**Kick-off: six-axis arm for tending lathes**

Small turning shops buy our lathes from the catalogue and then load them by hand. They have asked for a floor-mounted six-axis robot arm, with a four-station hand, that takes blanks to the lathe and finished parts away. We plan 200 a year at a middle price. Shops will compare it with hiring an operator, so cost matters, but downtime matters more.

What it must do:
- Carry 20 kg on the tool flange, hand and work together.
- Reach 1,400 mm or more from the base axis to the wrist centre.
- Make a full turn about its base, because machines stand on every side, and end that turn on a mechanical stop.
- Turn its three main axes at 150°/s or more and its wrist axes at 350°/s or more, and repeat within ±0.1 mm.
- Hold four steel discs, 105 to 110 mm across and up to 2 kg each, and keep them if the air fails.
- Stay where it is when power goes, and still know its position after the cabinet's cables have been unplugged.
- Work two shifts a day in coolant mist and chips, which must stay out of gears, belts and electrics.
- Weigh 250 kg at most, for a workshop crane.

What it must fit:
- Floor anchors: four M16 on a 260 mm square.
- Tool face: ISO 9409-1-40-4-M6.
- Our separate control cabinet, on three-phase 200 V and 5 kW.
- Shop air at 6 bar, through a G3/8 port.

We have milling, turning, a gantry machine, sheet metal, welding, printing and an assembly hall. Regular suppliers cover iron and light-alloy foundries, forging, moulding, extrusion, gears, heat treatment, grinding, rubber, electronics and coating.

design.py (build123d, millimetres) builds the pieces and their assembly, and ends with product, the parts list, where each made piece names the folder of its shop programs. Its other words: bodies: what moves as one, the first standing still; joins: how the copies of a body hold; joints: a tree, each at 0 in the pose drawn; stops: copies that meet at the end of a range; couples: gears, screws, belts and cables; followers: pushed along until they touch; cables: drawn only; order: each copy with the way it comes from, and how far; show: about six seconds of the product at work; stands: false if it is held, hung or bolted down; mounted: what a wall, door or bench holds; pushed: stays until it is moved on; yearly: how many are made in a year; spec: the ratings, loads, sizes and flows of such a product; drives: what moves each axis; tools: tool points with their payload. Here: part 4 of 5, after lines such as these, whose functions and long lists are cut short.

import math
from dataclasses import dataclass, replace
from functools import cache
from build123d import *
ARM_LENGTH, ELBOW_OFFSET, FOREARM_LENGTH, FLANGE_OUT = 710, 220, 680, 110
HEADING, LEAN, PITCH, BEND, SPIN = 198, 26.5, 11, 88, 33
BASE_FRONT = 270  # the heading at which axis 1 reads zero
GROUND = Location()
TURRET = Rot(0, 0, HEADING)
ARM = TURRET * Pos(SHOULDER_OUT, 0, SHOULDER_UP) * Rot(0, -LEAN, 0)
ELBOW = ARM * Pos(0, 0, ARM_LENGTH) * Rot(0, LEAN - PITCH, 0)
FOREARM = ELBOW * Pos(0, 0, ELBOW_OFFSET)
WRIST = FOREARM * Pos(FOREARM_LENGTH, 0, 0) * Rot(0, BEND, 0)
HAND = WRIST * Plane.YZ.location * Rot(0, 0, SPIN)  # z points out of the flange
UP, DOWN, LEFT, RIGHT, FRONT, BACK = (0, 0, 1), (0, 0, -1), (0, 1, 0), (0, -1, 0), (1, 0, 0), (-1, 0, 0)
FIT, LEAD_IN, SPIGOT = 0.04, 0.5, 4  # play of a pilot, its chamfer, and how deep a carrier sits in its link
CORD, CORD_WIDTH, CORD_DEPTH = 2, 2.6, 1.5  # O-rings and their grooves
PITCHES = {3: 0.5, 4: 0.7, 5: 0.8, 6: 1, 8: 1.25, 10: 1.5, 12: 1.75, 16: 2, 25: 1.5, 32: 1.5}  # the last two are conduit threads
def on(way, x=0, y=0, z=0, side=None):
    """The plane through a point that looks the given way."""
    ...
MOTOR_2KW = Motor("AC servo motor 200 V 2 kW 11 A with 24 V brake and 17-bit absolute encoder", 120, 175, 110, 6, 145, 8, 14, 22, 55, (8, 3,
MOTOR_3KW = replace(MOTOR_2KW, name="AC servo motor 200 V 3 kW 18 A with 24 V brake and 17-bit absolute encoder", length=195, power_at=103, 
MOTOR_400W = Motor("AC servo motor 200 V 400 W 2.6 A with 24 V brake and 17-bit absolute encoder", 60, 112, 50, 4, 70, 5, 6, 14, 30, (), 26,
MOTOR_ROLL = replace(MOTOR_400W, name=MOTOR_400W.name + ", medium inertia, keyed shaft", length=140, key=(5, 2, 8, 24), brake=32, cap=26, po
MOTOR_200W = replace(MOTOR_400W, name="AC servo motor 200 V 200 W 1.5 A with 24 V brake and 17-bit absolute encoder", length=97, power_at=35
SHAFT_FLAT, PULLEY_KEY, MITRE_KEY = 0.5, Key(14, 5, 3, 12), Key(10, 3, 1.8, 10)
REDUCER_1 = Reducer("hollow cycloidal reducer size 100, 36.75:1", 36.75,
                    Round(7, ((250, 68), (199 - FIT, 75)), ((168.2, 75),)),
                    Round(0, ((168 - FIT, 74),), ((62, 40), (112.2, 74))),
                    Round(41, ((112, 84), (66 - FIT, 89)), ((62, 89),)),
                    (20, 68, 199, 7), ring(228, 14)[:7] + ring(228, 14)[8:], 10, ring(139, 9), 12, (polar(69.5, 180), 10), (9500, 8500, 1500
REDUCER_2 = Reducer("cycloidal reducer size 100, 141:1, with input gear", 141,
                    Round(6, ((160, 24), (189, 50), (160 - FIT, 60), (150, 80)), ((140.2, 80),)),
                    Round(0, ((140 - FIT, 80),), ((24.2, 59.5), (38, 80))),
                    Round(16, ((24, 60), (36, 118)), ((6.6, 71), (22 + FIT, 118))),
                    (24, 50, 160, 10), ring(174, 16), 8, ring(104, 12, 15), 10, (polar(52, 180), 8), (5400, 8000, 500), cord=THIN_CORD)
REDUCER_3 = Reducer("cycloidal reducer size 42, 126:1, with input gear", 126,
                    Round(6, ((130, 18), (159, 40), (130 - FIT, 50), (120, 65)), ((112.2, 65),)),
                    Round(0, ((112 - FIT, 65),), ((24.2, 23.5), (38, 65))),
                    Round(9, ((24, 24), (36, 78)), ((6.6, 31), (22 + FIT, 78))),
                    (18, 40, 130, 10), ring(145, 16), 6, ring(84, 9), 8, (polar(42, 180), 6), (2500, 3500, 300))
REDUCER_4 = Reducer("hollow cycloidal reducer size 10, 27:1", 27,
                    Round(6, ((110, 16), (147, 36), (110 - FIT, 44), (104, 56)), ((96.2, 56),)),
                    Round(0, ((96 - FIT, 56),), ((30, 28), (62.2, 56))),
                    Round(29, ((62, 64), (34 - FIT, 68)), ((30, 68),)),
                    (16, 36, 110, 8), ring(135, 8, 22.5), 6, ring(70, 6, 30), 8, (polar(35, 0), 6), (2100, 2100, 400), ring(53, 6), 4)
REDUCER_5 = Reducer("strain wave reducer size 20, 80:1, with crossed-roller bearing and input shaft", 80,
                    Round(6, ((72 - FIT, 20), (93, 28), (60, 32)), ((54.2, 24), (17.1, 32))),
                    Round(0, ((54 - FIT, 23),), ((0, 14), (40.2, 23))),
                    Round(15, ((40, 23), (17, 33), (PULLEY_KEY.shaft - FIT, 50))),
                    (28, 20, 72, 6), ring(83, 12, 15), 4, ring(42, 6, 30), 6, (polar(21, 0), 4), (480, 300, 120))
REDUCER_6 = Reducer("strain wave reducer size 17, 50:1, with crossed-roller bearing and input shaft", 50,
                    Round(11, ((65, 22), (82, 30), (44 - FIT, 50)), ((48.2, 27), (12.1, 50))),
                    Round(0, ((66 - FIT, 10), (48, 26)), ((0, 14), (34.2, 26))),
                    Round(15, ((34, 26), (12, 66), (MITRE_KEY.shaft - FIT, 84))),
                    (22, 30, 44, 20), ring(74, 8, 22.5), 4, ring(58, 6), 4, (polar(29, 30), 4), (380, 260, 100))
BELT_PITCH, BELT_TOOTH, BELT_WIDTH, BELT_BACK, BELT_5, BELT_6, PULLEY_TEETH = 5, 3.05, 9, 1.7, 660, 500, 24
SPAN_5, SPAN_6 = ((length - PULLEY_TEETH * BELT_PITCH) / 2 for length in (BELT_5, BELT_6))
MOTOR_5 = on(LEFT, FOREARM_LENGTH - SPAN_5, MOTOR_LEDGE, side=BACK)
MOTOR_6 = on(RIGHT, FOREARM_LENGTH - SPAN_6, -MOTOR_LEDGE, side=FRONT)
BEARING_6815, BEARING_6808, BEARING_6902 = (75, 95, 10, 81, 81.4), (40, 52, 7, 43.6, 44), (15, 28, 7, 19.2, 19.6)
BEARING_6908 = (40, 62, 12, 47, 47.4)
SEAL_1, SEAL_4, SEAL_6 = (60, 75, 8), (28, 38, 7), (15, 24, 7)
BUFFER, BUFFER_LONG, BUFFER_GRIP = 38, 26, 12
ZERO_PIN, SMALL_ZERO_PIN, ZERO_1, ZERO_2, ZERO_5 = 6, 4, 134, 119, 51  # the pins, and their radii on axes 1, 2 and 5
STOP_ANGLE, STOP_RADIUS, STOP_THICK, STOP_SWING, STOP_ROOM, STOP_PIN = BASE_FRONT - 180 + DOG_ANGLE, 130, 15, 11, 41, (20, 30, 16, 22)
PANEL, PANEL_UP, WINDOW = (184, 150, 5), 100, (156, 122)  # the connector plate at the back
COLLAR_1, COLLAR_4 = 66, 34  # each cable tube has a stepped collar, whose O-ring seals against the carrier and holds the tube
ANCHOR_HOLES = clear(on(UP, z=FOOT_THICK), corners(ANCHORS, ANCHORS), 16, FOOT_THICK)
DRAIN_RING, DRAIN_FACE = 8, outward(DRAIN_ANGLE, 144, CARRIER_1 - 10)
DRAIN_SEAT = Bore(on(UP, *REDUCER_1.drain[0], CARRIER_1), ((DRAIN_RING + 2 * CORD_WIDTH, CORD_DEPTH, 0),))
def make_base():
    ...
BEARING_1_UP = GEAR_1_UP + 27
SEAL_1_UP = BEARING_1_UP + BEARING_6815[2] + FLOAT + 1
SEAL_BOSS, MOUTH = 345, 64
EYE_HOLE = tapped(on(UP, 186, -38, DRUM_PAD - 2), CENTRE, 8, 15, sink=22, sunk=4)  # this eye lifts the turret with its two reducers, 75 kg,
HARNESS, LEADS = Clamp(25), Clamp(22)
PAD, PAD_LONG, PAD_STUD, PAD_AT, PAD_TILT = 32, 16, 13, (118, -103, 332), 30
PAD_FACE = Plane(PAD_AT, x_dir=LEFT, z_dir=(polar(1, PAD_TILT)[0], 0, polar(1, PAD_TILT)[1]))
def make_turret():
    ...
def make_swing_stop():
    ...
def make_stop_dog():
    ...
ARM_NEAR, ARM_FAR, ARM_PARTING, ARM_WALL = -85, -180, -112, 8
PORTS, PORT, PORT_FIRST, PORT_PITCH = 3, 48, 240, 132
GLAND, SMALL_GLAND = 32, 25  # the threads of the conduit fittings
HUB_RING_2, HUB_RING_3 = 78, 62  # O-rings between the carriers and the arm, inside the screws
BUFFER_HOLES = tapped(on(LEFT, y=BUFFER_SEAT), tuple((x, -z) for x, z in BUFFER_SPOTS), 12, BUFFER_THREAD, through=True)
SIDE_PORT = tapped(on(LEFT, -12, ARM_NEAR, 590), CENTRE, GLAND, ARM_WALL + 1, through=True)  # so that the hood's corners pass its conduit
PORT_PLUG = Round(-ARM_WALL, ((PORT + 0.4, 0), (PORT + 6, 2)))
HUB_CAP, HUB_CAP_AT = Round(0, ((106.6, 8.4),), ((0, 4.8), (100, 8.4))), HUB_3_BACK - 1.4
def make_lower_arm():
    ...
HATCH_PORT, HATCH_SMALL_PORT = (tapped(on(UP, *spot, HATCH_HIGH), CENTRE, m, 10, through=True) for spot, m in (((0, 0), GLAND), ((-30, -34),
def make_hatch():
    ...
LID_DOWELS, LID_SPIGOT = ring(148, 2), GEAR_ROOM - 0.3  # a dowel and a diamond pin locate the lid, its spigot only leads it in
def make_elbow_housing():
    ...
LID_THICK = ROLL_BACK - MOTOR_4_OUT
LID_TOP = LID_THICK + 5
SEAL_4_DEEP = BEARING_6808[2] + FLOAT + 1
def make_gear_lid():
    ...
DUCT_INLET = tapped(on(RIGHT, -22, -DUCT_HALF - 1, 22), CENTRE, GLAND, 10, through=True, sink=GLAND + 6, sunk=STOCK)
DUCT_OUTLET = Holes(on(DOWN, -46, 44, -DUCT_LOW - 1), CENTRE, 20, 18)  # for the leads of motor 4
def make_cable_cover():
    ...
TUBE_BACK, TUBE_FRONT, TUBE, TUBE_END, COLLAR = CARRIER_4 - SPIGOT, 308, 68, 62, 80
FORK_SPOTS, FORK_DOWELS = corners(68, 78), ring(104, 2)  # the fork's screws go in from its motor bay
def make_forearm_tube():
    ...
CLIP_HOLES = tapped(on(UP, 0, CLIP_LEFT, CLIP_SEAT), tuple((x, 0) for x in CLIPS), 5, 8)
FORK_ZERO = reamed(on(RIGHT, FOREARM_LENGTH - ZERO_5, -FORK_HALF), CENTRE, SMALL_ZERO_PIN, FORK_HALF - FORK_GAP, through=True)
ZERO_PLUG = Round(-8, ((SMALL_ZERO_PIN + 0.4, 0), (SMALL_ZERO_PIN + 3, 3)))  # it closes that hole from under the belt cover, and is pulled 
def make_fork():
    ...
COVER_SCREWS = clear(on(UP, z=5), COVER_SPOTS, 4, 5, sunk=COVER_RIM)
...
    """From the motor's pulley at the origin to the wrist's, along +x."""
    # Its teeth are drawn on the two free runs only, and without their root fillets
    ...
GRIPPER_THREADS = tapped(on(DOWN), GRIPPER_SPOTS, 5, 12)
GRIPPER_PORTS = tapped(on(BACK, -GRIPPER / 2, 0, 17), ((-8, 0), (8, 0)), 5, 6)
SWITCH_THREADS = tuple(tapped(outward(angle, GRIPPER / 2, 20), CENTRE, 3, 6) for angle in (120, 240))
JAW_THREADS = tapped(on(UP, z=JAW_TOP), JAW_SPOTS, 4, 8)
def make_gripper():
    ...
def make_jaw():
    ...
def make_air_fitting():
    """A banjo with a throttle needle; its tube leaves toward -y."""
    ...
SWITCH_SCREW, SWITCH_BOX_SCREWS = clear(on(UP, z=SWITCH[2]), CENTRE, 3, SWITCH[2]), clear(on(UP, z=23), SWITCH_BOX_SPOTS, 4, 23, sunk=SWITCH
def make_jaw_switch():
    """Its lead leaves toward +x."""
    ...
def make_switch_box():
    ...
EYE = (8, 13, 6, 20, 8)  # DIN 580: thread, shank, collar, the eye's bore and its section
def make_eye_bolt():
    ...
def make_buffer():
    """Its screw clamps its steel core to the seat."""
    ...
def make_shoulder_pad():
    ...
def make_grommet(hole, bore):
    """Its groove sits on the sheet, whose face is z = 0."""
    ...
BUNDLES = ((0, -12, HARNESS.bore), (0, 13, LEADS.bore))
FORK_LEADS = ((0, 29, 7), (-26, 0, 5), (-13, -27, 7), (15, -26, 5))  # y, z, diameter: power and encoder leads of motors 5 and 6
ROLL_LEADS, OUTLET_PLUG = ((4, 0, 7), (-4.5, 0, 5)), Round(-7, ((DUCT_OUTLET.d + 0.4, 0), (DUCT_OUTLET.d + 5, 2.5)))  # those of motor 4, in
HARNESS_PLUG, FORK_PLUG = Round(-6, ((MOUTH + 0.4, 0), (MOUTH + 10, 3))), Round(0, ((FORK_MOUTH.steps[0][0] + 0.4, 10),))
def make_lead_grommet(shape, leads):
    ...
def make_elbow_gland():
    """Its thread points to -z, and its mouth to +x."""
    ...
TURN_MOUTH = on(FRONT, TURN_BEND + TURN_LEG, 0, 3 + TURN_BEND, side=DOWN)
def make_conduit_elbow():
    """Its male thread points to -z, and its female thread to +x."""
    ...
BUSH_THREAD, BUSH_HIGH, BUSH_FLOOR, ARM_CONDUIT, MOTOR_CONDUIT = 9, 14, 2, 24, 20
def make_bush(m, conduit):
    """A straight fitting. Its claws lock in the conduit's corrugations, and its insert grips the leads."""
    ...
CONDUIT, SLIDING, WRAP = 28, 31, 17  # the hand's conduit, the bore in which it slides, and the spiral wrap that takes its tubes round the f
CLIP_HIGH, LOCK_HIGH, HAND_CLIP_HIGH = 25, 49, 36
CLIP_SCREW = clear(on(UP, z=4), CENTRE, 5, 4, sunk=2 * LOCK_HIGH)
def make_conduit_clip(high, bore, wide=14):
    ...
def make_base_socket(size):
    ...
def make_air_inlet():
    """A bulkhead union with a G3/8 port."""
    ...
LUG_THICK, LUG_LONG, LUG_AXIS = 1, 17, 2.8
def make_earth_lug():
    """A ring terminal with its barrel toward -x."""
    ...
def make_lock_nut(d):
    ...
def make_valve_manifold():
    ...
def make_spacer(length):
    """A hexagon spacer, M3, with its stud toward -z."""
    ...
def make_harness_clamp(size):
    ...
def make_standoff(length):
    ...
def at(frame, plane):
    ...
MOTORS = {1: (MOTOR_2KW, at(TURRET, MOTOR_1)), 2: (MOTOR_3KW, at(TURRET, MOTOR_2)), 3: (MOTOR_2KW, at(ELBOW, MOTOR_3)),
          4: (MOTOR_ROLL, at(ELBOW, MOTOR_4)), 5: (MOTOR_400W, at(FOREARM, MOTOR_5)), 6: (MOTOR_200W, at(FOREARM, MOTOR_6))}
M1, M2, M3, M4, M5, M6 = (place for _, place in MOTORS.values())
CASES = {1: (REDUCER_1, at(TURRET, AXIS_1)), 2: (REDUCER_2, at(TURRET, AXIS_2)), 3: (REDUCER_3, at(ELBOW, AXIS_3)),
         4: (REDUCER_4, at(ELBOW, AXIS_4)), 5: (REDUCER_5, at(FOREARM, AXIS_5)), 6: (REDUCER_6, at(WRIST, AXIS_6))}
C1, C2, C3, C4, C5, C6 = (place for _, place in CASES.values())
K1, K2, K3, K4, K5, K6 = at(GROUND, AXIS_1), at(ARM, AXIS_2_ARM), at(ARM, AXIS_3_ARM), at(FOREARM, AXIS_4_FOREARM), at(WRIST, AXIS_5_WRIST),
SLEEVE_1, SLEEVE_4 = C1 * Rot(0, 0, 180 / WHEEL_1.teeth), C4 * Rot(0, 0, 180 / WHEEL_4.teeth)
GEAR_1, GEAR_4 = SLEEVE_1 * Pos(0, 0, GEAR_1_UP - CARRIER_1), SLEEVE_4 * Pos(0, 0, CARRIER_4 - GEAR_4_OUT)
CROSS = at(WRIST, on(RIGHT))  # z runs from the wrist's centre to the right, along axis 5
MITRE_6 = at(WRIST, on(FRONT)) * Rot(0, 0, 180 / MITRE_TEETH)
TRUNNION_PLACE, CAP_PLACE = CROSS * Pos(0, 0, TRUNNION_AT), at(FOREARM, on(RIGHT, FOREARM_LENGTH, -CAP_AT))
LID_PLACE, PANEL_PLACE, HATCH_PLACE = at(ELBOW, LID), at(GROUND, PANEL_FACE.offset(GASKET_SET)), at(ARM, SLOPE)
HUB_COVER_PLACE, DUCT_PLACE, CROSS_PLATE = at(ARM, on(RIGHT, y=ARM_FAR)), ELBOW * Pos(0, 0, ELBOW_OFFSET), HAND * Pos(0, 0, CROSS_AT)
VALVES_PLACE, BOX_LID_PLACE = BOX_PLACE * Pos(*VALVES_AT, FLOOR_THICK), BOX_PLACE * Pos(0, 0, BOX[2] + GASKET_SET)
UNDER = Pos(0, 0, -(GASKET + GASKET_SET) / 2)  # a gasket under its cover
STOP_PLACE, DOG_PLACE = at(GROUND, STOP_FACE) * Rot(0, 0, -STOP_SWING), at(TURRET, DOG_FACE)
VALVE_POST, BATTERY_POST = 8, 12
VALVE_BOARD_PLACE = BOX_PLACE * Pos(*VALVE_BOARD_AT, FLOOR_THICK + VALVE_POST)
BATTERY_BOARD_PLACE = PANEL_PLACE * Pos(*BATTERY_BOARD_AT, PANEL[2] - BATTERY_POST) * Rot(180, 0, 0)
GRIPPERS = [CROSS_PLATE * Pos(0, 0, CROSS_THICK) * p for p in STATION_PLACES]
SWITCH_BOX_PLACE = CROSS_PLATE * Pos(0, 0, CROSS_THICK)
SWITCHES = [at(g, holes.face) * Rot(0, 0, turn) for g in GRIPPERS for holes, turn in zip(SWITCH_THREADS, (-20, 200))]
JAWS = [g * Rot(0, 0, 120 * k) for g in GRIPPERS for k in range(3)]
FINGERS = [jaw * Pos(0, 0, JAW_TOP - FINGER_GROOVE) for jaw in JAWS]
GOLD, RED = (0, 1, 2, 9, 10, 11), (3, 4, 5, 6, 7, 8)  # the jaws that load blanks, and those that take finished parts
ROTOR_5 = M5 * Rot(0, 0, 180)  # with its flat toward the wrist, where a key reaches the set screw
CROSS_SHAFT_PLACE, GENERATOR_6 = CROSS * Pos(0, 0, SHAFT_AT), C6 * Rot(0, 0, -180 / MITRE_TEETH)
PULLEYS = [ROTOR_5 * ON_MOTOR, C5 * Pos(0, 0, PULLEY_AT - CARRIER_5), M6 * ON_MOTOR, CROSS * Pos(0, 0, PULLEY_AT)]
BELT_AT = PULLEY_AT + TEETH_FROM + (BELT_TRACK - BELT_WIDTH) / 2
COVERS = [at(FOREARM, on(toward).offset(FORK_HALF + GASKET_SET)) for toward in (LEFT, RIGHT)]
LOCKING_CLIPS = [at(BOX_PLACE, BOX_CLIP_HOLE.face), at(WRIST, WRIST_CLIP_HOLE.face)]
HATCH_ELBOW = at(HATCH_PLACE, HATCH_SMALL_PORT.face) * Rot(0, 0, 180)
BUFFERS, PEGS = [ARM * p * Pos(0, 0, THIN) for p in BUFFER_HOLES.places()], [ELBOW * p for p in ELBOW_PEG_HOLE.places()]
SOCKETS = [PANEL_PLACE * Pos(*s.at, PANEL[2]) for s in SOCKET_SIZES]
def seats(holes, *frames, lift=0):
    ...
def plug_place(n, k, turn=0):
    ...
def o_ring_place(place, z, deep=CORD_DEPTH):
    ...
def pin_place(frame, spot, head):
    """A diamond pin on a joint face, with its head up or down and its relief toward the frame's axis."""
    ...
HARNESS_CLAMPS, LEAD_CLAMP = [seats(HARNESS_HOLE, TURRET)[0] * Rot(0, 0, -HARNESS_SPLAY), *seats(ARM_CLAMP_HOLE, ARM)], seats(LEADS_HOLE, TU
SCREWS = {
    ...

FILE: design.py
    "Pulley screw": ("ISO4026", 4, 8, seats(PULLEY_THREAD, *PULLEYS, lift=7 - SHAFT_FLAT + 8 - PULLEY_TIP / 2)),
    "Mitre screw": ("ISO4026", 4, 8, seats(MITRE_THREAD, CROSS, MITRE_6, lift=(MITRE_BORE - MITRE_HUB) / 2 - SHAFT_FLAT + 8)),
    "Cover screw": ("ISO4762", 4, 14, seats(COVER_SCREWS, *COVERS)),
    "Clip screw": ("ISO4762", 5, 10, seats(CLIP_SCREW, *seats(CLIP_HOLES, FOREARM), *seats(HAND_CLIP_HOLE, HAND), *LOCKING_CLIPS)),
    "Wrist screw": ("ISO4762", 6, 16, seats(WRIST_SCREWS, WRIST)),
    "Wrist grease plug": ("ISO4026", 8, 8, [p for h in WRIST_GREASE for p in seats(h, WRIST)]),
    "Trunnion screw": ("ISO4762", 4, 14, seats(TRUNNION_SCREWS, TRUNNION_PLACE)),
    "Flange case screw": ("ISO4762", 4, 16, seats(REDUCER_6.screws(), C6)),
    "Flange screw": ("ISO4762", 4, 10, seats(FLANGE_SCREWS, HAND)),
    "Hand screw": ("ISO4762", 6, 60, seats(HAND_SCREWS, CROSS_PLATE)),
    "Gripper screw": ("ISO4762", 5, 25, seats(GRIPPER_SCREWS, CROSS_PLATE)),
    "Switch screw": ("ISO4762", 3, 12, seats(SWITCH_SCREW, *SWITCHES)),
    "Switch box screw": ("ISO4762", 4, 30, seats(SWITCH_BOX_SCREWS, SWITCH_BOX_PLACE)),
    "Finger screw": ("ISO4762", 4, 14, seats(FINGER_SCREWS, *FINGERS)),
}
FORK_JOINT = at(FOREARM, on(FRONT, TUBE_FRONT))
# name: diameter, length, places
DOWELS = {
    "Lid dowel": (5, 16, [LID_PLACE * Pos(*LID_DOWELS[0], LID_THICK - 9)]),
    "Fork dowel": (6, 16, [FORK_JOINT * Pos(*FORK_DOWELS[0], -8)]),
}
# name: diameter, length of the shank and of the head, places
DIAMOND_PINS = {
    "Base dowel": (10, 10, 10, [pin_place(K1, REDUCER_1.dowel[0], UP)]),
    "Shoulder dowel": (8, 8, 8, [pin_place(K2, REDUCER_2.dowel[0], DOWN)]),
    "Elbow dowel": (6, 6, 6, [pin_place(K3, REDUCER_3.dowel[0], DOWN)]),
    "Roll dowel": (6, 6, 6, [pin_place(K4, REDUCER_4.dowel[0], DOWN)]),
    "Bend dowel": (4, 4, 6, [pin_place(K5, REDUCER_5.dowel[0], UP)]),
    "Flange dowel": (4, 4, 6, [pin_place(K6, REDUCER_6.dowel[0], UP)]),
    "Hand dowel": (6, 6, 6, [pin_place(HAND * Pos(0, 0, z), TOOL_DOWEL[0], UP) for z in (FLANGE_OUT, CROSS_AT)]),
    "Lid diamond pin": (5, 7, 6, [pin_place(LID_PLACE * Pos(0, 0, LID_THICK), LID_DOWELS[1], DOWN)]),
    "Fork diamond pin": (6, 8, 8, [pin_place(FORK_JOINT, FORK_DOWELS[1], UP)]),
}
# name: bore, cord, places
O_RINGS = {
    "Base O-ring": (REDUCER_1.flange[2], CORD, [o_ring_place(C1, REDUCER_1.flange[1])]),
    "Shoulder O-ring": (REDUCER_2.flange[2], REDUCER_2.cord[0], [o_ring_place(C2, REDUCER_2.flange[1], REDUCER_2.cord[2])]),
    "Elbow O-ring": (REDUCER_3.flange[2], CORD, [o_ring_place(C3, REDUCER_3.flange[1])]),
    "Roll O-ring": (REDUCER_4.flange[2], CORD, [o_ring_place(C4, REDUCER_4.flange[1])]),
    "Flange O-ring": (REDUCER_6.flange[2], CORD, [o_ring_place(C6, REDUCER_6.flange[1])]),
    "Base tube O-ring": (COLLAR_1, CORD, [o_ring_place(K1, -CORD_DEPTH)]),
    "Shoulder hub O-ring": (HUB_RING_2, CORD, [o_ring_place(K2, -CORD_DEPTH)]),
    "Elbow hub O-ring": (HUB_RING_3, CORD, [o_ring_place(K3, -CORD_DEPTH)]),
    "Roll tube O-ring": (COLLAR_4, CORD, [o_ring_place(K4, -CORD_DEPTH)]),
    "Drain O-ring": (DRAIN_RING, CORD, [o_ring_place(at(GROUND, DRAIN_SEAT.face), -CORD_DEPTH)]),
    "Bend hub O-ring": (HUB_PILOT_5 - 1, CORD, [K5 * Pos(0, 0, CORD_WIDTH / 2)]),
    "Trunnion O-ring": (TRUNNION_PILOT - 3, CORD, [TRUNNION_PLACE * Pos(0, 0, CORD_WIDTH / 2)]),
    "Motor O-ring": (MOTOR_2KW.pilot, CORD, [o_ring_place(m, 0) for m in (M1, M2, M3)]),
    "Roll motor O-ring": (MOTOR_ROLL.pilot, CORD, [o_ring_place(M4, 0)]),
}

PLACES = {name: row[-1] for table in (SCREWS, DOWELS, DIAMOND_PINS, O_RINGS) for name, row in table.items()} | {
    "Anchor washer": seats(ANCHOR_HOLES, GROUND),
    "Anchor screw": seats(ANCHOR_HOLES, GROUND, lift=ANCHOR_WASHER[2]),
    "Earth lug": seats(EARTH_THREAD, PANEL_PLACE, lift=LUG_THICK),
    "Earth washer": [*seats(EARTH_THREAD, PANEL_PLACE), *seats(EARTH_THREAD, PANEL_PLACE, lift=2 * LUG_THICK)],
    "Harness clamp": HARNESS_CLAMPS,
    "Lead clamp": [LEAD_CLAMP],
    "Battery board post": [p * Rot(180, 0, 0) for p in seats(PANEL_POSTS, PANEL_PLACE)],
    "Valve board post": seats(FLOOR_POSTS, BOX_PLACE),
    "Eye bolt": [p * Rot(0, 0, -30) for p in seats(EYE_HOLE, TURRET)],
    "Buffer": BUFFERS,
    "Stop buffer": PEGS,
    "Power plug": [plug_place(1, 0, 20), plug_place(2, 0, 0), plug_place(3, 0, 120)],
    "Encoder plug": [plug_place(n, 1) for n in (1, 2)],
    "Angled encoder plug": [plug_place(3, 1, 90)],
    "Wrist power plug": [plug_place(4, 0, 0), plug_place(5, 0, 0), plug_place(6, 0, 180)],
    "Wrist plug": [plug_place(4, 1, 90), plug_place(5, 1, 90), plug_place(6, 1, 180)],
    "Conduit bush": [*seats(SIDE_PORT, ARM), *seats(HATCH_PORT, HATCH_PLACE)],
    "Port plug": [at(ARM, on(LEFT, 0, ARM_NEAR, PORT_FIRST + k * PORT_PITCH)) for k in range(PORTS)],
    "Conduit elbow": [HATCH_ELBOW, at(HATCH_ELBOW, TURN_MOUTH)],
    "Small conduit bush": [at(at(HATCH_ELBOW, TURN_MOUTH), TURN_MOUTH)],
    "Box nut": [BOX_PLACE * Pos(*spot, WALL_HIGH) * Rot(180, 0, 0) for spot in BOX_LID_SPOTS],
    "Hand clip": seats(HAND_CLIP_HOLE, HAND),
    "Locking clip": LOCKING_CLIPS,
    "Large grommet": seats(BOX_PORTS[0], BOX_PLACE),
    "Hub grommet": seats(HUB_COVER_CUTS[1], HUB_COVER_PLACE),
    "Small grommet": seats(DUCT_OUTLET, DUCT_PLACE),
    "Elbow gland": [at(BOX_PLACE, BOX_PORTS[1].face) * Rot(0, 0, 80), at(DUCT_PLACE, DUCT_INLET.face) * Rot(0, 0, -60)],
    "Belt cover": COVERS,
    "Cover gasket": [cover * UNDER for cover in COVERS],
    "Motor plate": [M5, M6],
    "Pulley": PULLEYS,
    "Pulley key": [at(ROTOR_5, MOTOR_KEYSEAT.face), at(C5, GENERATOR_KEYSEATS[5].face), at(M6, MOTOR_KEYSEAT.face), at(CROSS_SHAFT_PLACE, SHAFT_KEYSEATS[1].face)],
    "Pulley spacer": [motor * Pos(0, 0, MOTOR_SHOULDER) for motor in (M5, M6)],
    "Mitre gear": [CROSS, MITRE_6],
    "Mitre key": [at(CROSS_SHAFT_PLACE, SHAFT_KEYSEATS[0].face), at(GENERATOR_6, GENERATOR_KEYSEATS[6].face)],
    "Shaft bearing inner ring": [TRUNNION_PLACE * Pos(0, 0, z) for z in (TRUNNION.inside[0][1] - BEARING_6902[2], TRUNNION.inside[2][1])],
    "Conduit clip": seats(CLIP_HOLES, FOREARM),
    "Gripper": GRIPPERS,
    "Gripper jaw": JAWS,
    "Air fitting": seats(GRIPPER_PORTS, *GRIPPERS),
    "Jaw switch": SWITCHES,
    "Gold finger": [FINGERS[k] for k in GOLD],
    "Red finger": [FINGERS[k] for k in RED],
}
PLACES["Shaft bearing outer ring"] = PLACES["Shaft bearing inner ring"]
PLACES["Gland nut"] = [PLACES["Elbow gland"][0] * Pos(0, 0, -THIN) * Rot(180, 0, 0)]
BASE_BEARING, ROLL_BEARING = TURRET * Pos(0, 0, BEARING_1_UP), GEAR_4 * Pos(0, 0, WHEEL_4_BLANK.outside[1][1])
WRIST_BEARING, PINION_BEARING = TRUNNION_PLACE * Pos(0, 0, TRUNNION.outside[2][1]), M1 * Pos(0, 0, PINION_JOURNAL)


def copies(name, piece):
    return [place * piece for place in PLACES[name]]


def screws(name):
    return copies(name, make_screw(*SCREWS[name][:3]))


def dowels(name):
    return copies(name, make_dowel(*DOWELS[name][:2]))


def diamond_pins(name):
    return copies(name, make_diamond_pin(*DIAMOND_PINS[name][:3]))


def o_rings(name):
    return copies(name, make_o_ring(*O_RINGS[name][:2]))


if __name__ == "__main__":
    finger = make_finger()
    assembly = Compound(children=[
        GROUND * make_base(),  # Base-1
        K1 * make_base_cable_tube(),  # Base cable tube-1
        PANEL_PLACE * make_connector_plate(),  # Connector plate-1
        PANEL_PLACE * UNDER * make_panel_gasket(),  # Panel gasket-1
        BATTERY_BOARD_PLACE * make_battery_board(),  # Battery board-1
        SOCKETS[0] * make_base_socket(POWER_SOCKET),  # Power socket-1
        SOCKETS[1] * make_base_socket(SIGNAL_SOCKET),  # Signal socket-1
        SOCKETS[2] * make_base_socket(WRIST_SOCKET),  # Wrist socket-1
        PANEL_PLACE * Pos(*AIR_AT, PANEL[2]) * make_air_inlet(),  # Air inlet-1
        PANEL_PLACE * Pos(*AIR_AT, -6) * make_lock_nut(AIR_THREAD),  # Air inlet nut-1
        *copies("Battery board post", make_standoff(BATTERY_POST)),  # Battery board post
        *copies("Anchor washer", make_ring(*ANCHOR_WASHER)),  # Anchor washer
        *copies("Anchor screw", make_anchor_screw()),  # Anchor screw
        *copies("Earth lug", make_earth_lug()),  # Earth lug
        *copies("Earth washer", make_ring(5.3, 10, LUG_THICK)),  # Earth washer
        TURRET * make_turret(),  # Turret-1
        GEAR_1 * make_base_centre_gear(),  # Base centre gear-1
        M1 * make_base_pinion(),  # Base pinion-1
        PINION_BEARING * make_inner_ring(BEARING_6908),  # Pinion bearing inner ring-1
        PINION_BEARING * make_outer_ring(BEARING_6908),  # Pinion bearing outer ring-1
        BASE_BEARING * make_inner_ring(BEARING_6815),  # Base gear bearing inner ring-1
        BASE_BEARING * make_outer_ring(BEARING_6815),  # Base gear bearing outer ring-1
        TURRET * Pos(0, 0, SEAL_1_UP) * make_seal(*SEAL_1),  # Base seal-1
        TURRET * Pos(0, 0, SEAL_BOSS) * make_lead_grommet(HARNESS_PLUG, BUNDLES),  # Harness grommet-1
        STOP_PLACE * Pos(0, 0, 0.5) * make_swing_stop(),  # Swing stop-1
        STOP_PLACE * Pos(0, 0, STOP_THICK + 1) * make_stop_pin(),  # Stop pin-1
        DOG_PLACE * make_stop_dog(),  # Stop dog-1
        at(TURRET, PAD_FACE) * make_shoulder_pad(),  # Shoulder pad-1
        *copies("Eye bolt", make_eye_bolt()),  # Eye bolt
        *copies("Harness clamp", make_harness_clamp(HARNESS)),  # Harness clamp
        *copies("Lead clamp", make_harness_clamp(LEADS)),  # Lead clamp
        ARM * make_lower_arm(),  # Lower arm-1
        HATCH_PLACE * make_hatch(),  # Hatch-1
        HUB_COVER_PLACE * make_hub_cover(),  # Hub cover-1
        *copies("Port plug", make_turned(PORT_PLUG)),  # Port plug
        at(ARM, on(LEFT, 0, HUB_CAP_AT, ARM_LENGTH)) * make_turned(HUB_CAP),  # Elbow hub cap-1
        at(ARM, BUFFER_HOLES.face) * make_buffer_plate(),  # Buffer plate-1
        *copies("Buffer", make_buffer()),  # Buffer
        *copies("Stop buffer", make_buffer()),  # Stop buffer
        ELBOW * make_elbow_housing(),  # Elbow housing-1
        LID_PLACE * make_gear_lid(),  # Gear lid-1
        LID_PLACE * make_cable_liner(),  # Cable liner-1
        GEAR_4 * make_roll_centre_gear(),  # Roll centre gear-1
        M4 * make_roll_pinion(),  # Roll pinion-1
        ROLL_BEARING * make_inner_ring(BEARING_6808),  # Roll gear bearing inner ring-1
        ROLL_BEARING * make_outer_ring(BEARING_6808),  # Roll gear bearing outer ring-1
        at(LID_PLACE, on(DOWN, z=LID_TOP - SEAL_4_DEEP)) * make_seal(*SEAL_4),  # Roll seal-1
        BOX_PLACE * make_box_floor(),  # Box floor-1
        BOX_PLACE * make_box_wall(),  # Box wall-1
        BOX_PLACE * Pos(0, 0, WALL_HIGH) * make_box_top(),  # Box top-1
        *copies("Box nut", make_clinch_nut()),  # Box nut
        BOX_LID_PLACE * UNDER * make_lid_gasket(),  # Lid gasket-1
        BOX_LID_PLACE * make_box_lid(),  # Box lid-1
        DUCT_PLACE * make_cable_cover(),  # Cable cover-1
        VALVES_PLACE * make_valve_manifold(),  # Valve manifold-1
        VALVE_BOARD_PLACE * make_valve_board(),  # Valve board-1
        *copies("Valve board post", make_spacer(VALVE_POST)),  # Valve board post
        *copies("Large grommet", make_grommet(BIG_PORT, BIG_PORT - 16)),  # Large grommet
        *copies("Hub grommet", make_grommet(BIG_PORT, HARNESS.bore + 1)),  # Hub grommet
        *copies("Small grommet", make_lead_grommet(OUTLET_PLUG, ROLL_LEADS)),  # Small grommet
        at(BOX_PLACE, BOX_PORTS[2].face) * make_grommet(SMALL_PORT, 0),  # Blind grommet-1
        *copies("Elbow gland", make_elbow_gland()),  # Elbow gland
        *copies("Gland nut", make_lock_nut(GLAND)),  # Gland nut
        *copies("Conduit bush", make_bush(GLAND, ARM_CONDUIT)),  # Conduit bush
        *copies("Conduit elbow", make_conduit_elbow()),  # Conduit elbow
        *copies("Small conduit bush", make_bush(SMALL_GLAND, MOTOR_CONDUIT)),  # Small conduit bush
        K4 * make_roll_cable_tube(),  # Roll cable tube-1
        FOREARM * make_forearm_tube(),  # Forearm tube-1
        FOREARM * make_fork(),  # Fork-1
        at(FOREARM, on(FRONT, TUBE_FRONT + 1)) * make_lead_grommet(FORK_PLUG, FORK_LEADS),  # Fork grommet-1
        at(FOREARM, FORK_ZERO.face) * make_turned(ZERO_PLUG),  # Zero hole plug-1
        *copies("Belt cover", make_belt_cover()),  # Belt cover
        *copies("Cover gasket", make_cover_gasket()),  # Cover gasket
        *copies("Motor plate", make_motor_plate()),  # Motor plate
        *copies("Pulley", make_pulley()),  # Pulley
        *copies("Pulley key", make_key(PULLEY_KEY)),  # Pulley key
        *copies("Pulley spacer", make_ring(*SPACER)),  # Pulley spacer
        at(FOREARM, on(LEFT, MOTOR_5.origin.X, BELT_AT)) * make_belt(SPAN_5),  # Bend belt-1
        at(FOREARM, on(RIGHT, MOTOR_6.origin.X, -BELT_AT)) * make_belt(SPAN_6),  # Flange belt-1
        *copies("Conduit clip", make_conduit_clip(CLIP_HIGH, SLIDING, 18)),  # Conduit clip
        *copies("Hand clip", make_conduit_clip(HAND_CLIP_HIGH, WRAP)),  # Hand clip
        *copies("Locking clip", make_conduit_clip(LOCK_HIGH, CONDUIT, 18)),  # Locking clip
        WRIST * make_wrist_body(),  # Wrist body-1
        TRUNNION_PLACE * make_trunnion(),  # Trunnion-1
        CAP_PLACE * make_bearing_cap(),  # Bearing cap-1
        WRIST_BEARING * make_inner_ring(BEARING_6808),  # Wrist bearing inner ring-1
        WRIST_BEARING * make_outer_ring(BEARING_6808),  # Wrist bearing outer ring-1
        CROSS_SHAFT_PLACE * make_cross_shaft(),  # Cross shaft-1
        TRUNNION_PLACE * Pos(0, 0, TRUNNION.inside[1][1] - SEAL_6[2]) * make_seal(*SEAL_6),  # Cross shaft seal-1
        *copies("Shaft bearing inner ring", make_inner_ring(BEARING_6902)),  # Shaft bearing inner ring
        *copies("Shaft bearing outer ring", make_outer_ring(BEARING_6902)),  # Shaft bearing outer ring
        *copies("Mitre gear", make_mitre_gear()),  # Mitre gear
        *copies("Mitre key", make_key(MITRE_KEY)),  # Mitre key
        HAND * make_tool_flange(),  # Tool flange-1
        HAND * make_adapter(),  # Adapter-1
        CROSS_PLATE * make_cross_plate(),  # Cross plate-1
        *copies("Gripper", make_gripper()),  # Gripper
        *copies("Gripper jaw", make_jaw()),  # Gripper jaw
        *copies("Air fitting", make_air_fitting()),  # Air fitting
        *copies("Jaw switch", make_jaw_switch()),  # Jaw switch
        SWITCH_BOX_PLACE * make_switch_box(),  # Switch box-1
        *copies("Gold finger", finger),  # Gold finger
        *copies("Red finger", finger),  # Red finger
        M1 * make_stator(MOTOR_2KW),  # Base motor stator-1
        M1 * make_rotor(MOTOR_2KW),  # Base motor rotor-1
        M1 * make_brake(MOTOR_2KW),  # Base motor brake-1
        M1 * make_encoder(MOTOR_2KW),  # Base motor encoder-1
        at(M1, MOTOR_2KW.nose()) * make_seal(*MOTOR_2KW.seal),  # Base motor seal-1
        C1 * make_case(REDUCER_1),  # Base reducer case-1
        K1 * make_carrier(REDUCER_1),  # Base reducer carrier-1
        SLEEVE_1 * make_input_sleeve(REDUCER_1),  # Base reducer input sleeve-1
        M2 * make_stator(MOTOR_3KW),  # Shoulder motor stator-1
        M2 * make_rotor(MOTOR_3KW),  # Shoulder motor rotor-1
        M2 * make_brake(MOTOR_3KW),  # Shoulder motor brake-1
        M2 * make_encoder(MOTOR_3KW),  # Shoulder motor encoder-1
        at(M2, MOTOR_3KW.nose()) * make_seal(*MOTOR_3KW.seal),  # Shoulder motor seal-1
        C2 * make_case(REDUCER_2),  # Shoulder reducer case-1
        K2 * make_carrier(REDUCER_2),  # Shoulder reducer carrier-1
        C2 * Rot(0, 0, -90) * make_input_gear(REDUCER_2),  # Shoulder reducer input gear-1
        M3 * make_stator(MOTOR_2KW),  # Elbow motor stator-1
        M3 * make_rotor(MOTOR_2KW),  # Elbow motor rotor-1
        M3 * make_brake(MOTOR_2KW),  # Elbow motor brake-1
        M3 * make_encoder(MOTOR_2KW),  # Elbow motor encoder-1
        at(M3, MOTOR_2KW.nose()) * make_seal(*MOTOR_2KW.seal),  # Elbow motor seal-1
        C3 * make_case(REDUCER_3),  # Elbow reducer case-1
        K3 * make_carrier(REDUCER_3),  # Elbow reducer carrier-1
        C3 * Rot(0, 0, 90) * make_input_gear(REDUCER_3),  # Elbow reducer input gear-1
        M4 * make_stator(MOTOR_ROLL),  # Roll motor stator-1
        M4 * make_rotor(MOTOR_ROLL),  # Roll motor rotor-1
        M4 * make_brake(MOTOR_ROLL),  # Roll motor brake-1
        M4 * make_encoder(MOTOR_ROLL),  # Roll motor encoder-1
        at(M4, MOTOR_ROLL.nose()) * make_seal(*MOTOR_ROLL.seal),  # Roll motor seal-1
        C4 * make_case(REDUCER_4),  # Roll reducer case-1
        K4 * make_carrier(REDUCER_4),  # Roll reducer carrier-1
        SLEEVE_4 * make_input_sleeve(REDUCER_4),  # Roll reducer input sleeve-1
        M5 * make_stator(MOTOR_400W),  # Bend motor stator-1
        ROTOR_5 * make_rotor(MOTOR_400W),  # Bend motor rotor-1
        M5 * make_brake(MOTOR_400W),  # Bend motor brake-1
        M5 * make_encoder(MOTOR_400W),  # Bend motor encoder-1
        C5 * make_case(REDUCER_5),  # Bend reducer case-1
        K5 * make_carrier(REDUCER_5),  # Bend reducer carrier-1
        C5 * make_wave_generator(REDUCER_5, GENERATOR_KEYSEATS[5]),  # Bend reducer wave generator-1
        M6 * make_stator(MOTOR_200W),  # Flange motor stator-1
        M6 * make_rotor(MOTOR_200W),  # Flange motor rotor-1
        M6 * make_brake(MOTOR_200W),  # Flange motor brake-1
        M6 * make_encoder(MOTOR_200W),  # Flange motor encoder-1
        C6 * make_case(REDUCER_6),  # Flange reducer case-1
        K6 * make_carrier(REDUCER_6),  # Flange reducer carrier-1
        GENERATOR_6 * make_wave_generator(REDUCER_6, GENERATOR_KEYSEATS[6]),  # Flange reducer wave generator-1
        *copies("Power plug", make_plug(*PLUGS["Power plug"])),  # Power plug
        *copies("Encoder plug", make_plug(*PLUGS["Encoder plug"])),  # Encoder plug
        *copies("Angled encoder plug", make_plug(*PLUGS["Angled encoder plug"])),  # Angled encoder plug
        *copies("Wrist power plug", make_plug(*PLUGS["Wrist power plug"])),  # Wrist power plug
        *copies("Wrist plug", make_plug(*PLUGS["Wrist plug"])),  # Wrist plug
        *screws("Base screw"),  # Base screw
        *screws("Base grease plug"),  # Base grease plug
        *screws("Panel screw"),  # Panel screw
        *screws("Power socket screw"),  # Power socket screw
        *screws("Signal socket screw"),  # Signal socket screw
        *screws("Wrist socket screw"),  # Wrist socket screw
        *screws("Earth screw"),  # Earth screw
        *screws("Battery board screw"),  # Battery board screw
        *screws("Turret screw"),  # Turret screw
        *screws("Dog screw"),  # Dog screw
        *screws("Base gear screw"),  # Base gear screw
        *screws("Base pinion screw"),  # Base pinion screw
        *screws("Base motor screw"),  # Base motor screw
        *screws("Turret grease plug"),  # Turret grease plug
        *screws("Harness screw"),  # Harness screw
        *screws("Shoulder case screw"),  # Shoulder case screw
        *screws("Shoulder motor screw"),  # Shoulder motor screw
        *screws("Shoulder gear screw"),  # Shoulder gear screw
        *screws("Shoulder screw"),  # Shoulder screw
        *screws("Arm grease plug"),  # Arm grease plug
        *screws("Buffer screw"),  # Buffer screw
        *screws("Hub cover screw"),  # Hub cover screw
        *screws("Hatch screw"),  # Hatch screw
        *screws("Elbow screw"),  # Elbow screw
        *screws("Elbow case screw"),  # Elbow case screw
        *screws("Elbow motor screw"),  # Elbow motor screw
        *screws("Elbow gear screw"),  # Elbow gear screw
        *screws("Elbow grease plug"),  # Elbow grease plug
        *screws("Roll case screw"),  # Roll case screw
        *screws("Roll gear screw"),  # Roll gear screw
        *screws("Roll pinion screw"),  # Roll pinion screw
        *screws("Roll motor screw"),  # Roll motor screw
        *screws("Lid screw"),  # Lid screw
        *screws("Liner screw"),  # Liner screw
        *screws("Roll grease plug"),  # Roll grease plug
        *screws("Floor screw"),  # Floor screw
        *screws("Cable cover screw"),  # Cable cover screw
        *screws("Valve screw"),  # Valve screw
        *screws("Valve board screw"),  # Valve board screw
        *screws("Box screw"),  # Box screw
        *screws("Box lid screw"),  # Box lid screw
        *screws("Tube screw"),  # Tube screw
        *screws("Fork screw"),  # Fork screw
        *screws("Bend case screw"),  # Bend case screw
        *screws("Cap screw"),  # Cap screw
        *screws("Bend motor screw"),  # Bend motor screw
        *screws("Flange motor screw"),  # Flange motor screw
        *screws("Plate screw"),  # Plate screw
        *screws("Pulley screw"),  # Pulley screw
        *screws("Mitre screw"),  # Mitre screw
        *screws("Cover screw"),  # Cover screw
        *screws("Clip screw"),  # Clip screw
        *screws("Wrist screw"),  # Wrist screw
        *screws("Wrist grease plug"),  # Wrist grease plug
        *screws("Trunnion screw"),  # Trunnion screw
        *screws("Flange case screw"),  # Flange case screw
        *screws("Flange screw"),  # Flange screw
        *screws("Hand screw"),  # Hand screw
        *screws("Gripper screw"),  # Gripper screw
        *screws("Switch screw"),  # Switch screw
        *screws("Switch box screw"),  # Switch box screw
        *screws("Finger screw"),  # Finger screw
        *diamond_pins("Base dowel"),  # Base dowel
        *diamond_pins("Shoulder dowel"),  # Shoulder dowel
        *diamond_pins("Elbow dowel"),  # Elbow dowel
        *diamond_pins("Roll dowel"),  # Roll dowel
        *dowels("Lid dowel"),  # Lid dowel
        *diamond_pins("Lid diamond pin"),  # Lid diamond pin
        *dowels("Fork dowel"),  # Fork dowel
        *diamond_pins("Fork diamond pin"),  # Fork diamond pin
        *diamond_pins("Bend dowel"),  # Bend dowel
        *diamond_pins("Flange dowel"),  # Flange dowel
        *diamond_pins("Hand dowel"),  # Hand dowel

        *o_rings("Base O-ring"),  # Base O-ring
        *o_rings("Shoulder O-ring"),  # Shoulder O-ring
        *o_rings("Elbow O-ring"),  # Elbow O-ring
        *o_rings("Roll O-ring"),  # Roll O-ring
        *o_rings("Flange O-ring"),  # Flange O-ring
        *o_rings("Base tube O-ring"),  # Base tube O-ring
        *o_rings("Shoulder hub O-ring"),  # Shoulder hub O-ring
        *o_rings("Elbow hub O-ring"),  # Elbow hub O-ring
        *o_rings("Roll tube O-ring"),  # Roll tube O-ring
        *o_rings("Drain O-ring"),  # Drain O-ring
        *o_rings("Bend hub O-ring"),  # Bend hub O-ring
        *o_rings("Trunnion O-ring"),  # Trunnion O-ring
        *o_rings("Motor O-ring"),  # Motor O-ring
        *o_rings("Roll motor O-ring"),  # Roll motor O-ring
    ])

# ---------------------------------------------------------------- the product
AXES = {1: "Base", 2: "Shoulder", 3: "Elbow", 4: "Roll", 5: "Bend", 6: "Flange"}
INPUTS = {1: "input sleeve", 2: "input gear", 3: "input gear", 4: "input sleeve", 5: "wave generator", 6: "wave generator"}
WHITE, GREY, BLACK, STEEL = "#e9e4df paint", "#4b464d paint", "#1c1a19 paint", "steel"


def point(frame, x=0, y=0, z=0):
    return [round(v, 3) for v in (frame * Pos(x, y, z)).position]


def way(frame, direction=UP):
    return [round(v, 6) + 0.0 for v in (frame * Pos(direction)).position - frame.position]


def every(*names):
    """All copies of these pieces; a name with its number stands for itself."""
    return [copy for name in names for copy in ([name] if name[-1].isdigit() else [f"{name}-{k + 1}" for k in range(len(PLACES.get(name, [0])))])]


def some(name, *numbers):
    return [f"{name}-{n}" for n in numbers]


def motor_parts(n):
    return [f"{AXES[n]} motor {part}" for part in ("stator", "rotor", "brake", "encoder", "seal") if part != "seal" or MOTORS[n][0].seal]


def reducer_parts(n):
    return [f"{AXES[n]} reducer {part}" for part in ("case", "carrier", INPUTS[n])]


def fixed_parts(n):
    """What the link that bears an axis's motor carries of it: all but the rotor."""
    stator, _, *others = motor_parts(n)
    return [stator, *others]


def made(name, material, finish, folder=None):
    return {name: {"folder": folder or name.lower().replace(" ", "_"), "material": material, "finish": finish}}


def bought(name, what, finish, material, grams, threads=()):
    return {name: {"bought": what, "finish": finish, "material": material, "grams": grams} | ({"threads": list(threads)} if threads else {})}


def thread(male, d, pitch, place, z0, z1):
    return {"male": male, "d": d, "pitch": pitch, "from": point(place, z=z0), "to": point(place, z=z1)}


def drive_pieces(n):
    motor, reducer = MOTORS[n][0], CASES[n][0]
    socket = [[thread(True, d, 1, motor.socket(k).location, high, high - socket_thread(d))] for k, (d, high) in enumerate(motor.sockets)]
    motor_threads = (socket[0], motor.end_thread().threads() if motor.key else (), (), socket[1])
    reducer_threads = ((), reducer.carrier_holes()[0].threads(), reducer.input_holes().threads() if reducer.input_m else ())
    pieces, ordered = {}, f"{motor.name}{', rotary shaft seal fitted' if motor.seal else ''} (axis {n})"
    for name, grams, threads, finish in zip(motor_parts(n), motor.grams, motor_threads, (BLACK, STEEL, BLACK, BLACK)):
        pieces |= bought(name, ordered, finish, "steel", grams, threads)
    if motor.seal:
        pieces |= bought(motor_parts(n)[-1], ordered, "black rubber", RUBBER, motor.seal_grams)
    for name, grams, threads, finish in zip(reducer_parts(n), reducer.grams, reducer_threads, (BLACK if n < 5 else STEEL, STEEL, STEEL)):
        pieces |= bought(name, reducer.name, finish, "steel", grams, threads)
    return pieces


def bearing(name, what, grams):
    return bought(f"{name} inner ring", what, STEEL, "steel", 0.4 * grams) | bought(f"{name} outer ring", what, STEEL, "steel", 0.6 * grams)


IRON, CAST, BAR, SHEET, GEAR_STEEL = "ductile iron", "aluminium A356", "aluminium 6061-T6", "steel DC01", "case-hardening steel 16MnCr5"
PLATE_STEEL, RUBBER = "structural steel S355", "rubber NBR"
GRIPPER_NAME = "pneumatic cylinder with three gripper jaws and a gripping spring, bore 40, 6 bar"
PIECES = [
    made("Base", IRON, GREY), made("Turret", IRON, WHITE), made("Lower arm", IRON, WHITE), made("Elbow housing", CAST, WHITE),
    made("Forearm tube", CAST, WHITE), made("Fork", CAST, WHITE), made("Belt cover", CAST, WHITE), made("Wrist body", CAST, WHITE),
    made("Hatch", CAST, WHITE), made("Cable liner", "PA12", "#e8e6df plastic"), made("Gear lid", BAR, WHITE),
    made("Base cable tube", "steel C45", STEEL), made("Roll cable tube", "steel C45", STEEL),
    made("Base pinion", GEAR_STEEL, STEEL), made("Base centre gear", GEAR_STEEL, STEEL), made("Roll pinion", GEAR_STEEL, STEEL), made("Roll centre gear", GEAR_STEEL, STEEL),
    made("Trunnion", "steel C45", STEEL), made("Bearing cap", BAR, "aluminium"), made("Cross shaft", "alloy steel 42CrMo4", STEEL),
    made("Pulley", BAR, "aluminium"), made("Motor plate", "mild steel S235", "zinc steel"),
    made("Tool flange", "steel C45", "nickel"), made("Adapter", BAR, "aluminium"), made("Cross plate", BAR, "aluminium"),
    made("Gold finger", BAR, "#dcb85a anodised aluminium", "finger"), made("Red finger", BAR, "#c8324f anodised aluminium", "finger"),
    made("Box wall", SHEET, WHITE), made("Box top", SHEET, WHITE), made("Box floor", BAR, WHITE), made("Cable cover", CAST, WHITE),
    made("Hub cover", SHEET, WHITE), made("Buffer plate", SHEET, "#5b6fbe paint"), made("Connector plate", "mild steel S235", "zinc steel"),
    made("Swing stop", PLATE_STEEL, "blackened steel"), made("Stop dog", "steel C45", "blackened steel"), made("Box lid", SHEET, WHITE),
    made("Cover gasket", RUBBER, "black rubber"), made("Lid gasket", RUBBER, "black rubber"), made("Panel gasket", RUBBER, "black rubber"),
    made("Battery board", "FR4", "green"), made("Valve board", "FR4", "green"),
    *(drive_pieces(n) for n in AXES),
    bearing("Base gear bearing", "ball bearing 6815, 75 x 95 x 10", 150), bearing("Roll gear bearing", "ball bearing 6808 C3, 40 x 52 x 7", 33),
    bearing("Wrist bearing", "ball bearing 6808-2RS C3, 40 x 52 x 7", 33), bearing("Pinion bearing", "ball bearing 6908 C3, 40 x 62 x 12", 112), bearing("Shaft bearing", "ball bearing 6902-2RS C3, 15 x 28 x 7", 16),
    {"Anchor washer": {"bought": "ISO7089 M16"}, "Battery board post": {"bought": f"STANDOFF M3x{BATTERY_POST}"}, "Box nut": {"bought": "CLINCH M4"}},
    bought("Valve board post", f"hexagon spacer M3 x {VALVE_POST}, male and female", "nickel", "brass", 2, [thread(True, 3, PITCHES[3], GROUND, 0, -6), thread(False, 3, PITCHES[3], GROUND, VALVE_POST, VALVE_POST - 6)]),
    *(bought(name, "rotary shaft seal {} x {} x {} NBR".format(*size), "black rubber", RUBBER, grams) for name, size, grams in (("Base seal", SEAL_1, 25), ("Roll seal", SEAL_4, 8), ("Cross shaft seal", SEAL_6, 4))),
    *(bought(name, f"parallel key DIN 6885 A {key.side} x {key.side} x {key.length}", STEEL, "steel", grams) for name, key, grams in (("Pulley key", PULLEY_KEY, 2), ("Mitre key", MITRE_KEY, 0.7))),
    bought("Pulley spacer", "spacer ring 14 x 20 x 10", STEEL, "steel", 12),
    bought("Mitre gear", f"hardened mitre gear, module {MITRE_MODULE}, {MITRE_TEETH} teeth, bore {MITRE_BORE} with keyway", "blackened steel", "steel", 65, MITRE_THREAD.threads()),
    bought("Bend belt", f"timing belt HTD {BELT_5}-5M-{BELT_WIDTH}", "black rubber", "rubber CR", 24), bought("Flange belt", f"timing belt HTD {BELT_6}-5M-{BELT_WIDTH}", "black rubber", "rubber CR", 18),
    bought("Gripper", GRIPPER_NAME, "#f09422 anodised aluminium", "aluminium", 300, [t for holes in (GRIPPER_THREADS, GRIPPER_PORTS, *SWITCH_THREADS) for t in holes.threads()]),
    bought("Gripper jaw", GRIPPER_NAME, "blackened steel", "steel", 30, JAW_THREADS.threads()),
    bought("Air fitting", "push-in elbow fitting with a one-way throttle, M5, 4 mm", "black plastic", "brass", 8, [thread(True, 5, PITCHES[5], GROUND, 0, -4)]),
    bought("Jaw switch", "magnetic cylinder sensor 24 V 10 mA, PNP, with its lead", "black plastic", "PA6", 6), bought("Switch box", "passive distributor for eight sensors, 24 V 1 A, IP67", "black plastic", "PA6", 110),
    bought("Valve manifold", "manifold with four 5/2 solenoid valves 24 V 1 W, a non-return valve in its inlet and a pressure switch", "aluminium", "aluminium", 590),
    bought("Air inlet", "bulkhead union M20 x 1.5 with a G3/8 port", "nickel", "brass", 70, [thread(True, AIR_THREAD, 1.5, GROUND, 0, -20), thread(False, 16.662, 1.337, GROUND, 16, 4)]),
    bought("Air inlet nut", "lock nut M20 x 1.5", "nickel", "brass", 12, [thread(False, AIR_THREAD, 1.5, GROUND, 6, 0)]),
    bought("Power socket", "keyed flange socket MIL-DTL-5015 40-10 with sealed back shell, 29 rear-release crimp contacts, 250 V 80 A, 46 A and 13 A, with earth, and MS3348 reducing sleeves for 2.5 mm2 cores", "#55584a paint", "aluminium", 290),
    bought("Wrist socket", "keyed flange socket MIL-DTL-5015 22-14 with sealed back shell, 19 rear-release crimp contacts, 250 V 13 A, with earth", "#55584a paint", "aluminium", 85),
    bought("Signal socket", "keyed flange socket MIL-DTL-26482 22-55 with sealed back shell, 55 rear-release crimp contacts, 60 V 5 A", "#55584a paint", "aluminium", 70),
    *(bought(name, f"keyed screw plug M{d}, {rating}", finish, "aluminium", grams, [thread(False, d, 1, GROUND, 0, socket_thread(d))])
      for (name, (d, _, _)), rating, finish, grams in zip(PLUGS.items(), ("9 poles, 250 V 60 A", "10 poles, 60 V 3 A", "angled, 10 poles, 60 V 3 A", "M-coded, 6 poles, 630 V 8 A", "encoder, 6 poles, 60 V 2 A"),
                                                        ("#5d5a4e paint", "nickel", "nickel", "black plastic", "black plastic"), (130, 35, 40, 16, 10))),
    bought("Anchor screw", f"socket head floor anchor, 16 x {ANCHOR_LONG} mm, bonded, drawn as far as the floor", "blackened steel", "steel", 110),
    bought("Earth lug", "ring terminal M5, 2.5 mm2", "tin", "copper", 2), bought("Earth washer", "serrated lock washer DIN 6798 M5", "zinc steel", "steel", 0.4),
    bought("Eye bolt", f"eye bolt DIN 580 M{EYE[0]}", "zinc steel", "steel", 50, [thread(True, EYE[0], PITCHES[EYE[0]], GROUND, 0, -EYE[1])]),
    *(bought(name, f"rubber-lined P-clip {size.bore} x 12", "zinc steel", "steel", 12) for name, size in (("Harness clamp", HARNESS), ("Lead clamp", LEADS))),
    *(bought(name, f"polyurethane buffer {BUFFER} x {BUFFER_LONG} on a steel core", finish, "TPU", 75) for name, finish in (("Buffer", "#5b6fbe plastic"), ("Stop buffer", "black plastic"))),
    bought("Shoulder pad", f"polyurethane buffer {PAD} x {PAD_LONG} on a steel plate with an M8 stud", "#e4dccb plastic", "TPU", 32, [thread(True, 8, PITCHES[8], GROUND, 0, -PAD_STUD)]),
    bought("Stop pin", "shoulder screw ISO 7379 {} x {}, M{}".format(*STOP_PIN), "blackened steel", "steel", 175, [thread(True, STOP_PIN[2], PITCHES[STOP_PIN[2]], GROUND, -STOP_PIN[1], -STOP_PIN[1] - STOP_PIN[3])]),
    bought("Conduit clip", f"sliding clip for {CONDUIT} mm conduit", "black plastic", "PA6", 9), bought("Hand clip", f"clip for a {WRAP} mm bundle, on a tall foot", "black plastic", "PA6", 8),
    bought("Locking clip", f"clip with a locking rib for {CONDUIT} mm conduit, on a tall foot", "black plastic", "PA6", 14),
    bought("Elbow gland", "90 degree conduit gland M32 x 1.5 with strain relief", "black plastic", "PA6", 12, [thread(True, GLAND, 1.5, GROUND, 0, -10)]),
    bought("Conduit elbow", "90 degree swivel elbow M25 x 1.5, male and female", "black plastic", "PA6", 14,
           [thread(True, SMALL_GLAND, PITCHES[SMALL_GLAND], GROUND, 0, -BUSH_THREAD), thread(False, SMALL_GLAND, PITCHES[SMALL_GLAND], TURN_MOUTH.location, 0, -11)]),
    bought("Gland nut", "lock nut M32 x 1.5", "black plastic", "PA6", 3, [thread(False, GLAND, 1.5, GROUND, 6, 0)]),
    *(bought(name, f"straight fitting M{m} x 1.5 for {conduit} mm conduit, with strain relief", "black plastic", "PA6", 9, [thread(True, m, PITCHES[m], GROUND, 0, -BUSH_THREAD)])
      for name, m, conduit in (("Conduit bush", GLAND, ARM_CONDUIT), ("Small conduit bush", SMALL_GLAND, MOTOR_CONDUIT))),
    bought("Harness grommet", f"slit cable grommet for a {MOUTH} mm bore, two bundles", "black rubber", RUBBER, 25), bought("Fork grommet", "slit cable grommet for a 76 mm bore, four leads", "black rubber", RUBBER, 50),
    bought("Small grommet", f"slit cable grommet for a {DUCT_OUTLET.d} mm bore, two leads", "black rubber", RUBBER, 4),
    bought("Zero hole plug", f"push-in rubber stopper for a {SMALL_ZERO_PIN} mm hole", "black rubber", RUBBER, 0.3),
    bought("Port plug", f"push-in rubber stopper for a {PORT} mm hole", "black rubber", RUBBER, 23),
    bought("Elbow hub cap", "moulded rubber cap for a 106 mm bore", "black rubber", RUBBER, 56),
    *(bought(name, f"rubber grommet for a {hole:.0f} mm hole{kind}", "black rubber", "rubber EPDM", 6) for name, hole, kind in
      (("Large grommet", BIG_PORT, ", open"), ("Hub grommet", BIG_PORT, ""), ("Blind grommet", SMALL_PORT, ", blind"))),
    {name: {"bought": f"{standard} M{m}x{length}", "finish": "blackened steel"} for name, (standard, m, length, _) in SCREWS.items()},
    {name: {"bought": f"ISO2338 {d}x{length}"} for name, (d, length, _) in DOWELS.items()},
    *(bought(name, f"hardened diamond locating pin, shank {d} p6 x {shank}, head {d - FIT:g} x {head}", STEEL, "steel", round(0.005 * d * d * (shank + head), 1)) for name, (d, shank, head, _) in DIAMOND_PINS.items()),
    {name: {"bought": f"ORING {bore}x{cord}"} for name, (bore, cord, _) in O_RINGS.items()},
]
PIECES = {name: entry for some_pieces in PIECES for name, entry in some_pieces.items()}

FINGER_COPIES = {k: f"{name} finger-{jaws.index(k) + 1}" for name, jaws in (("Gold", GOLD), ("Red", RED)) for k in jaws}


def pulley_set(n):
    return [f"{name}-{n}" for name in ("Pulley", "Pulley key", "Pulley screw")]


BODIES = {
    "base": every("Base", "Base reducer carrier"),
    "turret": every("Turret", "Base reducer case", "Turret screw", "Base O-ring", "Base seal", "Base gear bearing outer ring", *fixed_parts(1), *fixed_parts(2), "Base motor screw", "Shoulder motor screw",
                    "Shoulder reducer case", "Shoulder case screw", "Shoulder O-ring", "Eye bolt", "Turret grease plug", "Harness clamp-1", "Lead clamp", *some("Harness screw", 1, 3),
                    "Pinion bearing outer ring", "Harness grommet", "Stop dog", "Dog screw", "Shoulder pad", *some("Motor O-ring", 1, 2), *some("Power plug", 1, 2), *some("Encoder plug", 1, 2)),
    "lower arm": every("Lower arm", "Shoulder reducer carrier", "Elbow reducer carrier", "Shoulder screw", "Elbow screw", "Shoulder dowel", "Elbow dowel", "Arm grease plug", "Buffer plate", "Buffer", *some("Buffer screw", 1, 2),
                       "Hatch", "Hatch screw", "Hub cover", "Hub cover screw", "Hub grommet", "Port plug", "Elbow hub cap", "Conduit bush", "Conduit elbow", "Small conduit bush", "Harness clamp-2", "Harness screw-2", "Shoulder hub O-ring", "Elbow hub O-ring"),
    "elbow": every("Elbow housing", "Elbow reducer case", "Elbow case screw", "Elbow O-ring", *fixed_parts(3), "Elbow motor screw", "Motor O-ring-3", "Power plug-3", "Angled encoder plug",
                   "Roll reducer case", "Roll case screw", "Roll O-ring", "Gear lid", "Lid screw", "Lid dowel", "Lid diamond pin", "Cable liner", "Liner screw", "Roll seal", "Roll gear bearing outer ring", *fixed_parts(4), "Roll motor screw", "Roll motor O-ring",
                   "Wrist power plug-1", "Wrist plug-1", "Roll grease plug", "Box floor", "Floor screw", "Box wall", "Box top", "Box screw", "Cable cover", "Cable cover screw", "Valve manifold", "Valve screw",
                   "Valve board", "Valve board post", "Valve board screw", "Large grommet", "Small grommet", "Blind grommet", "Elbow gland", "Gland nut",
                   "Box nut", "Lid gasket", "Box lid", "Box lid screw", "Locking clip-1", "Clip screw-4", "Elbow grease plug", "Stop buffer", "Buffer screw-3"),
    "forearm": every("Forearm tube", "Roll reducer carrier", "Roll cable tube", "Roll tube O-ring", "Tube screw", "Roll dowel", "Fork", "Fork screw", "Fork dowel", "Fork diamond pin", "Bend reducer case", "Bend case screw", "Bearing cap", "Cap screw",
                     "Wrist bearing outer ring", *fixed_parts(5), *fixed_parts(6), "Bend motor screw", "Flange motor screw", "Motor plate", "Plate screw", *some("Wrist power plug", 2, 3), *some("Wrist plug", 2, 3),
                     "Bend belt", "Flange belt", "Belt cover", "Cover gasket", "Cover screw", "Fork grommet", "Zero hole plug", "Conduit clip", *some("Clip screw", 1, 2)),
    "wrist": every("Wrist body", "Bend reducer carrier", "Wrist screw", "Trunnion", "Trunnion screw", "Wrist bearing inner ring", "Shaft bearing outer ring", "Flange reducer case", "Flange case screw", "Flange O-ring",
                   "Bend dowel", "Bend hub O-ring", "Trunnion O-ring", "Cross shaft seal", "Wrist grease plug", "Locking clip-2", "Clip screw-5"),
    "hand": every("Flange reducer carrier", "Flange dowel", "Tool flange", "Flange screw", "Adapter", "Cross plate", "Hand dowel", "Hand screw", "Gripper", "Gripper screw", "Air fitting", "Hand clip", "Clip screw-3",
                  "Jaw switch", "Switch screw", "Switch box", "Switch box screw"),
    "swing stop": every("Swing stop"),
    "base rotor": every("Base motor rotor", "Base pinion", "Base pinion screw", "Pinion bearing inner ring"),
    "base gear": every("Base reducer input sleeve", "Base centre gear", "Base gear screw", "Base gear bearing inner ring"),
    "shoulder rotor": every("Shoulder motor rotor", "Shoulder reducer input gear", "Shoulder gear screw"),
    "elbow rotor": every("Elbow motor rotor", "Elbow reducer input gear", "Elbow gear screw"),
    "roll rotor": every("Roll motor rotor", "Roll pinion", "Roll pinion screw"),
    "roll gear": every("Roll reducer input sleeve", "Roll centre gear", "Roll gear screw", "Roll gear bearing inner ring"),
    "bend rotor": every("Bend motor rotor", "Pulley spacer-1", *pulley_set(1)),
    "bend input": every("Bend reducer wave generator", *pulley_set(2)),
    "flange rotor": every("Flange motor rotor", "Pulley spacer-2", *pulley_set(3)),
    "cross shaft": every("Cross shaft", "Shaft bearing inner ring", "Mitre gear-1", "Mitre key-1", "Mitre screw-1", *pulley_set(4)),
    "flange input": every("Flange reducer wave generator", "Mitre gear-2", "Mitre key-2", "Mitre screw-2"),
} | {f"jaw {k + 1}": [f"Gripper jaw-{k + 1}", FINGER_COPIES[k], *some("Finger screw", 2 * k + 1, 2 * k + 2)] for k in range(len(JAWS))}


def hinge(name, parent, child, frame, direction=UP, travel=None, posed=0):
    return {"name": name, "type": "hinge", "on": parent, "moves": child, "at": point(frame), "axis": way(frame, direction)} | ({"range": [end - posed for end in travel]} if travel else {})


# The ranges are the bare robot's. With this hand and its conduit the controller keeps roll within 180 degrees, bend between -30 and 105, the flange between -180 and 120,
# which brings all four stations to the work, and the hand clear of the lower arm
JOINTS = [
    hinge("base", "base", "turret", C1, UP, (-180, 180), HEADING - BASE_FRONT),
    hinge("shoulder", "turret", "lower arm", ARM, LEFT, (-110, 155), -LEAN),
    hinge("elbow", "lower arm", "elbow", ELBOW, LEFT, (-145, 90), LEAN - PITCH),
    hinge("roll", "elbow", "forearm", C4, DOWN, (-200, 200)),
    hinge("bend", "forearm", "wrist", WRIST, LEFT, (-140, 140), BEND),
    hinge("flange", "wrist", "hand", K6, DOWN, (-360, 360), SPIN),
    hinge("swing stop", "base", "swing stop", STOP_PLACE, UP, (-STOP_SWING, STOP_SWING), -STOP_SWING),  # it stands past centre, and its weight keeps it against either wall of its slot
    *(hinge(name, parent, name, frame) for name, parent, frame in (
        ("base gear", "turret", GEAR_1), ("base rotor", "turret", M1), ("shoulder rotor", "turret", M2), ("elbow rotor", "elbow", M3), ("roll gear", "elbow", GEAR_4), ("roll rotor", "elbow", M4),
        ("bend input", "forearm", C5), ("bend rotor", "forearm", M5), ("flange input", "wrist", MITRE_6), ("cross shaft", "wrist", CROSS), ("flange rotor", "forearm", M6))),
    *({"name": f"jaw {k + 1}", "type": "slide", "on": "hand", "moves": f"jaw {k + 1}", "at": point(jaw, 18, 0, 34), "axis": way(jaw, FRONT), "range": [-JAW_STROKE, JAW_STROKE]} for k, jaw in enumerate(JAWS)),
]


def reduction(n, follower, sign):
    _, carrier, given = reducer_parts(n)
    return {"follows": follower, "drive": AXES[n].lower(), "ratio": sign * CASES[n][0].ratio, "between": every(given, carrier), "unit": True}
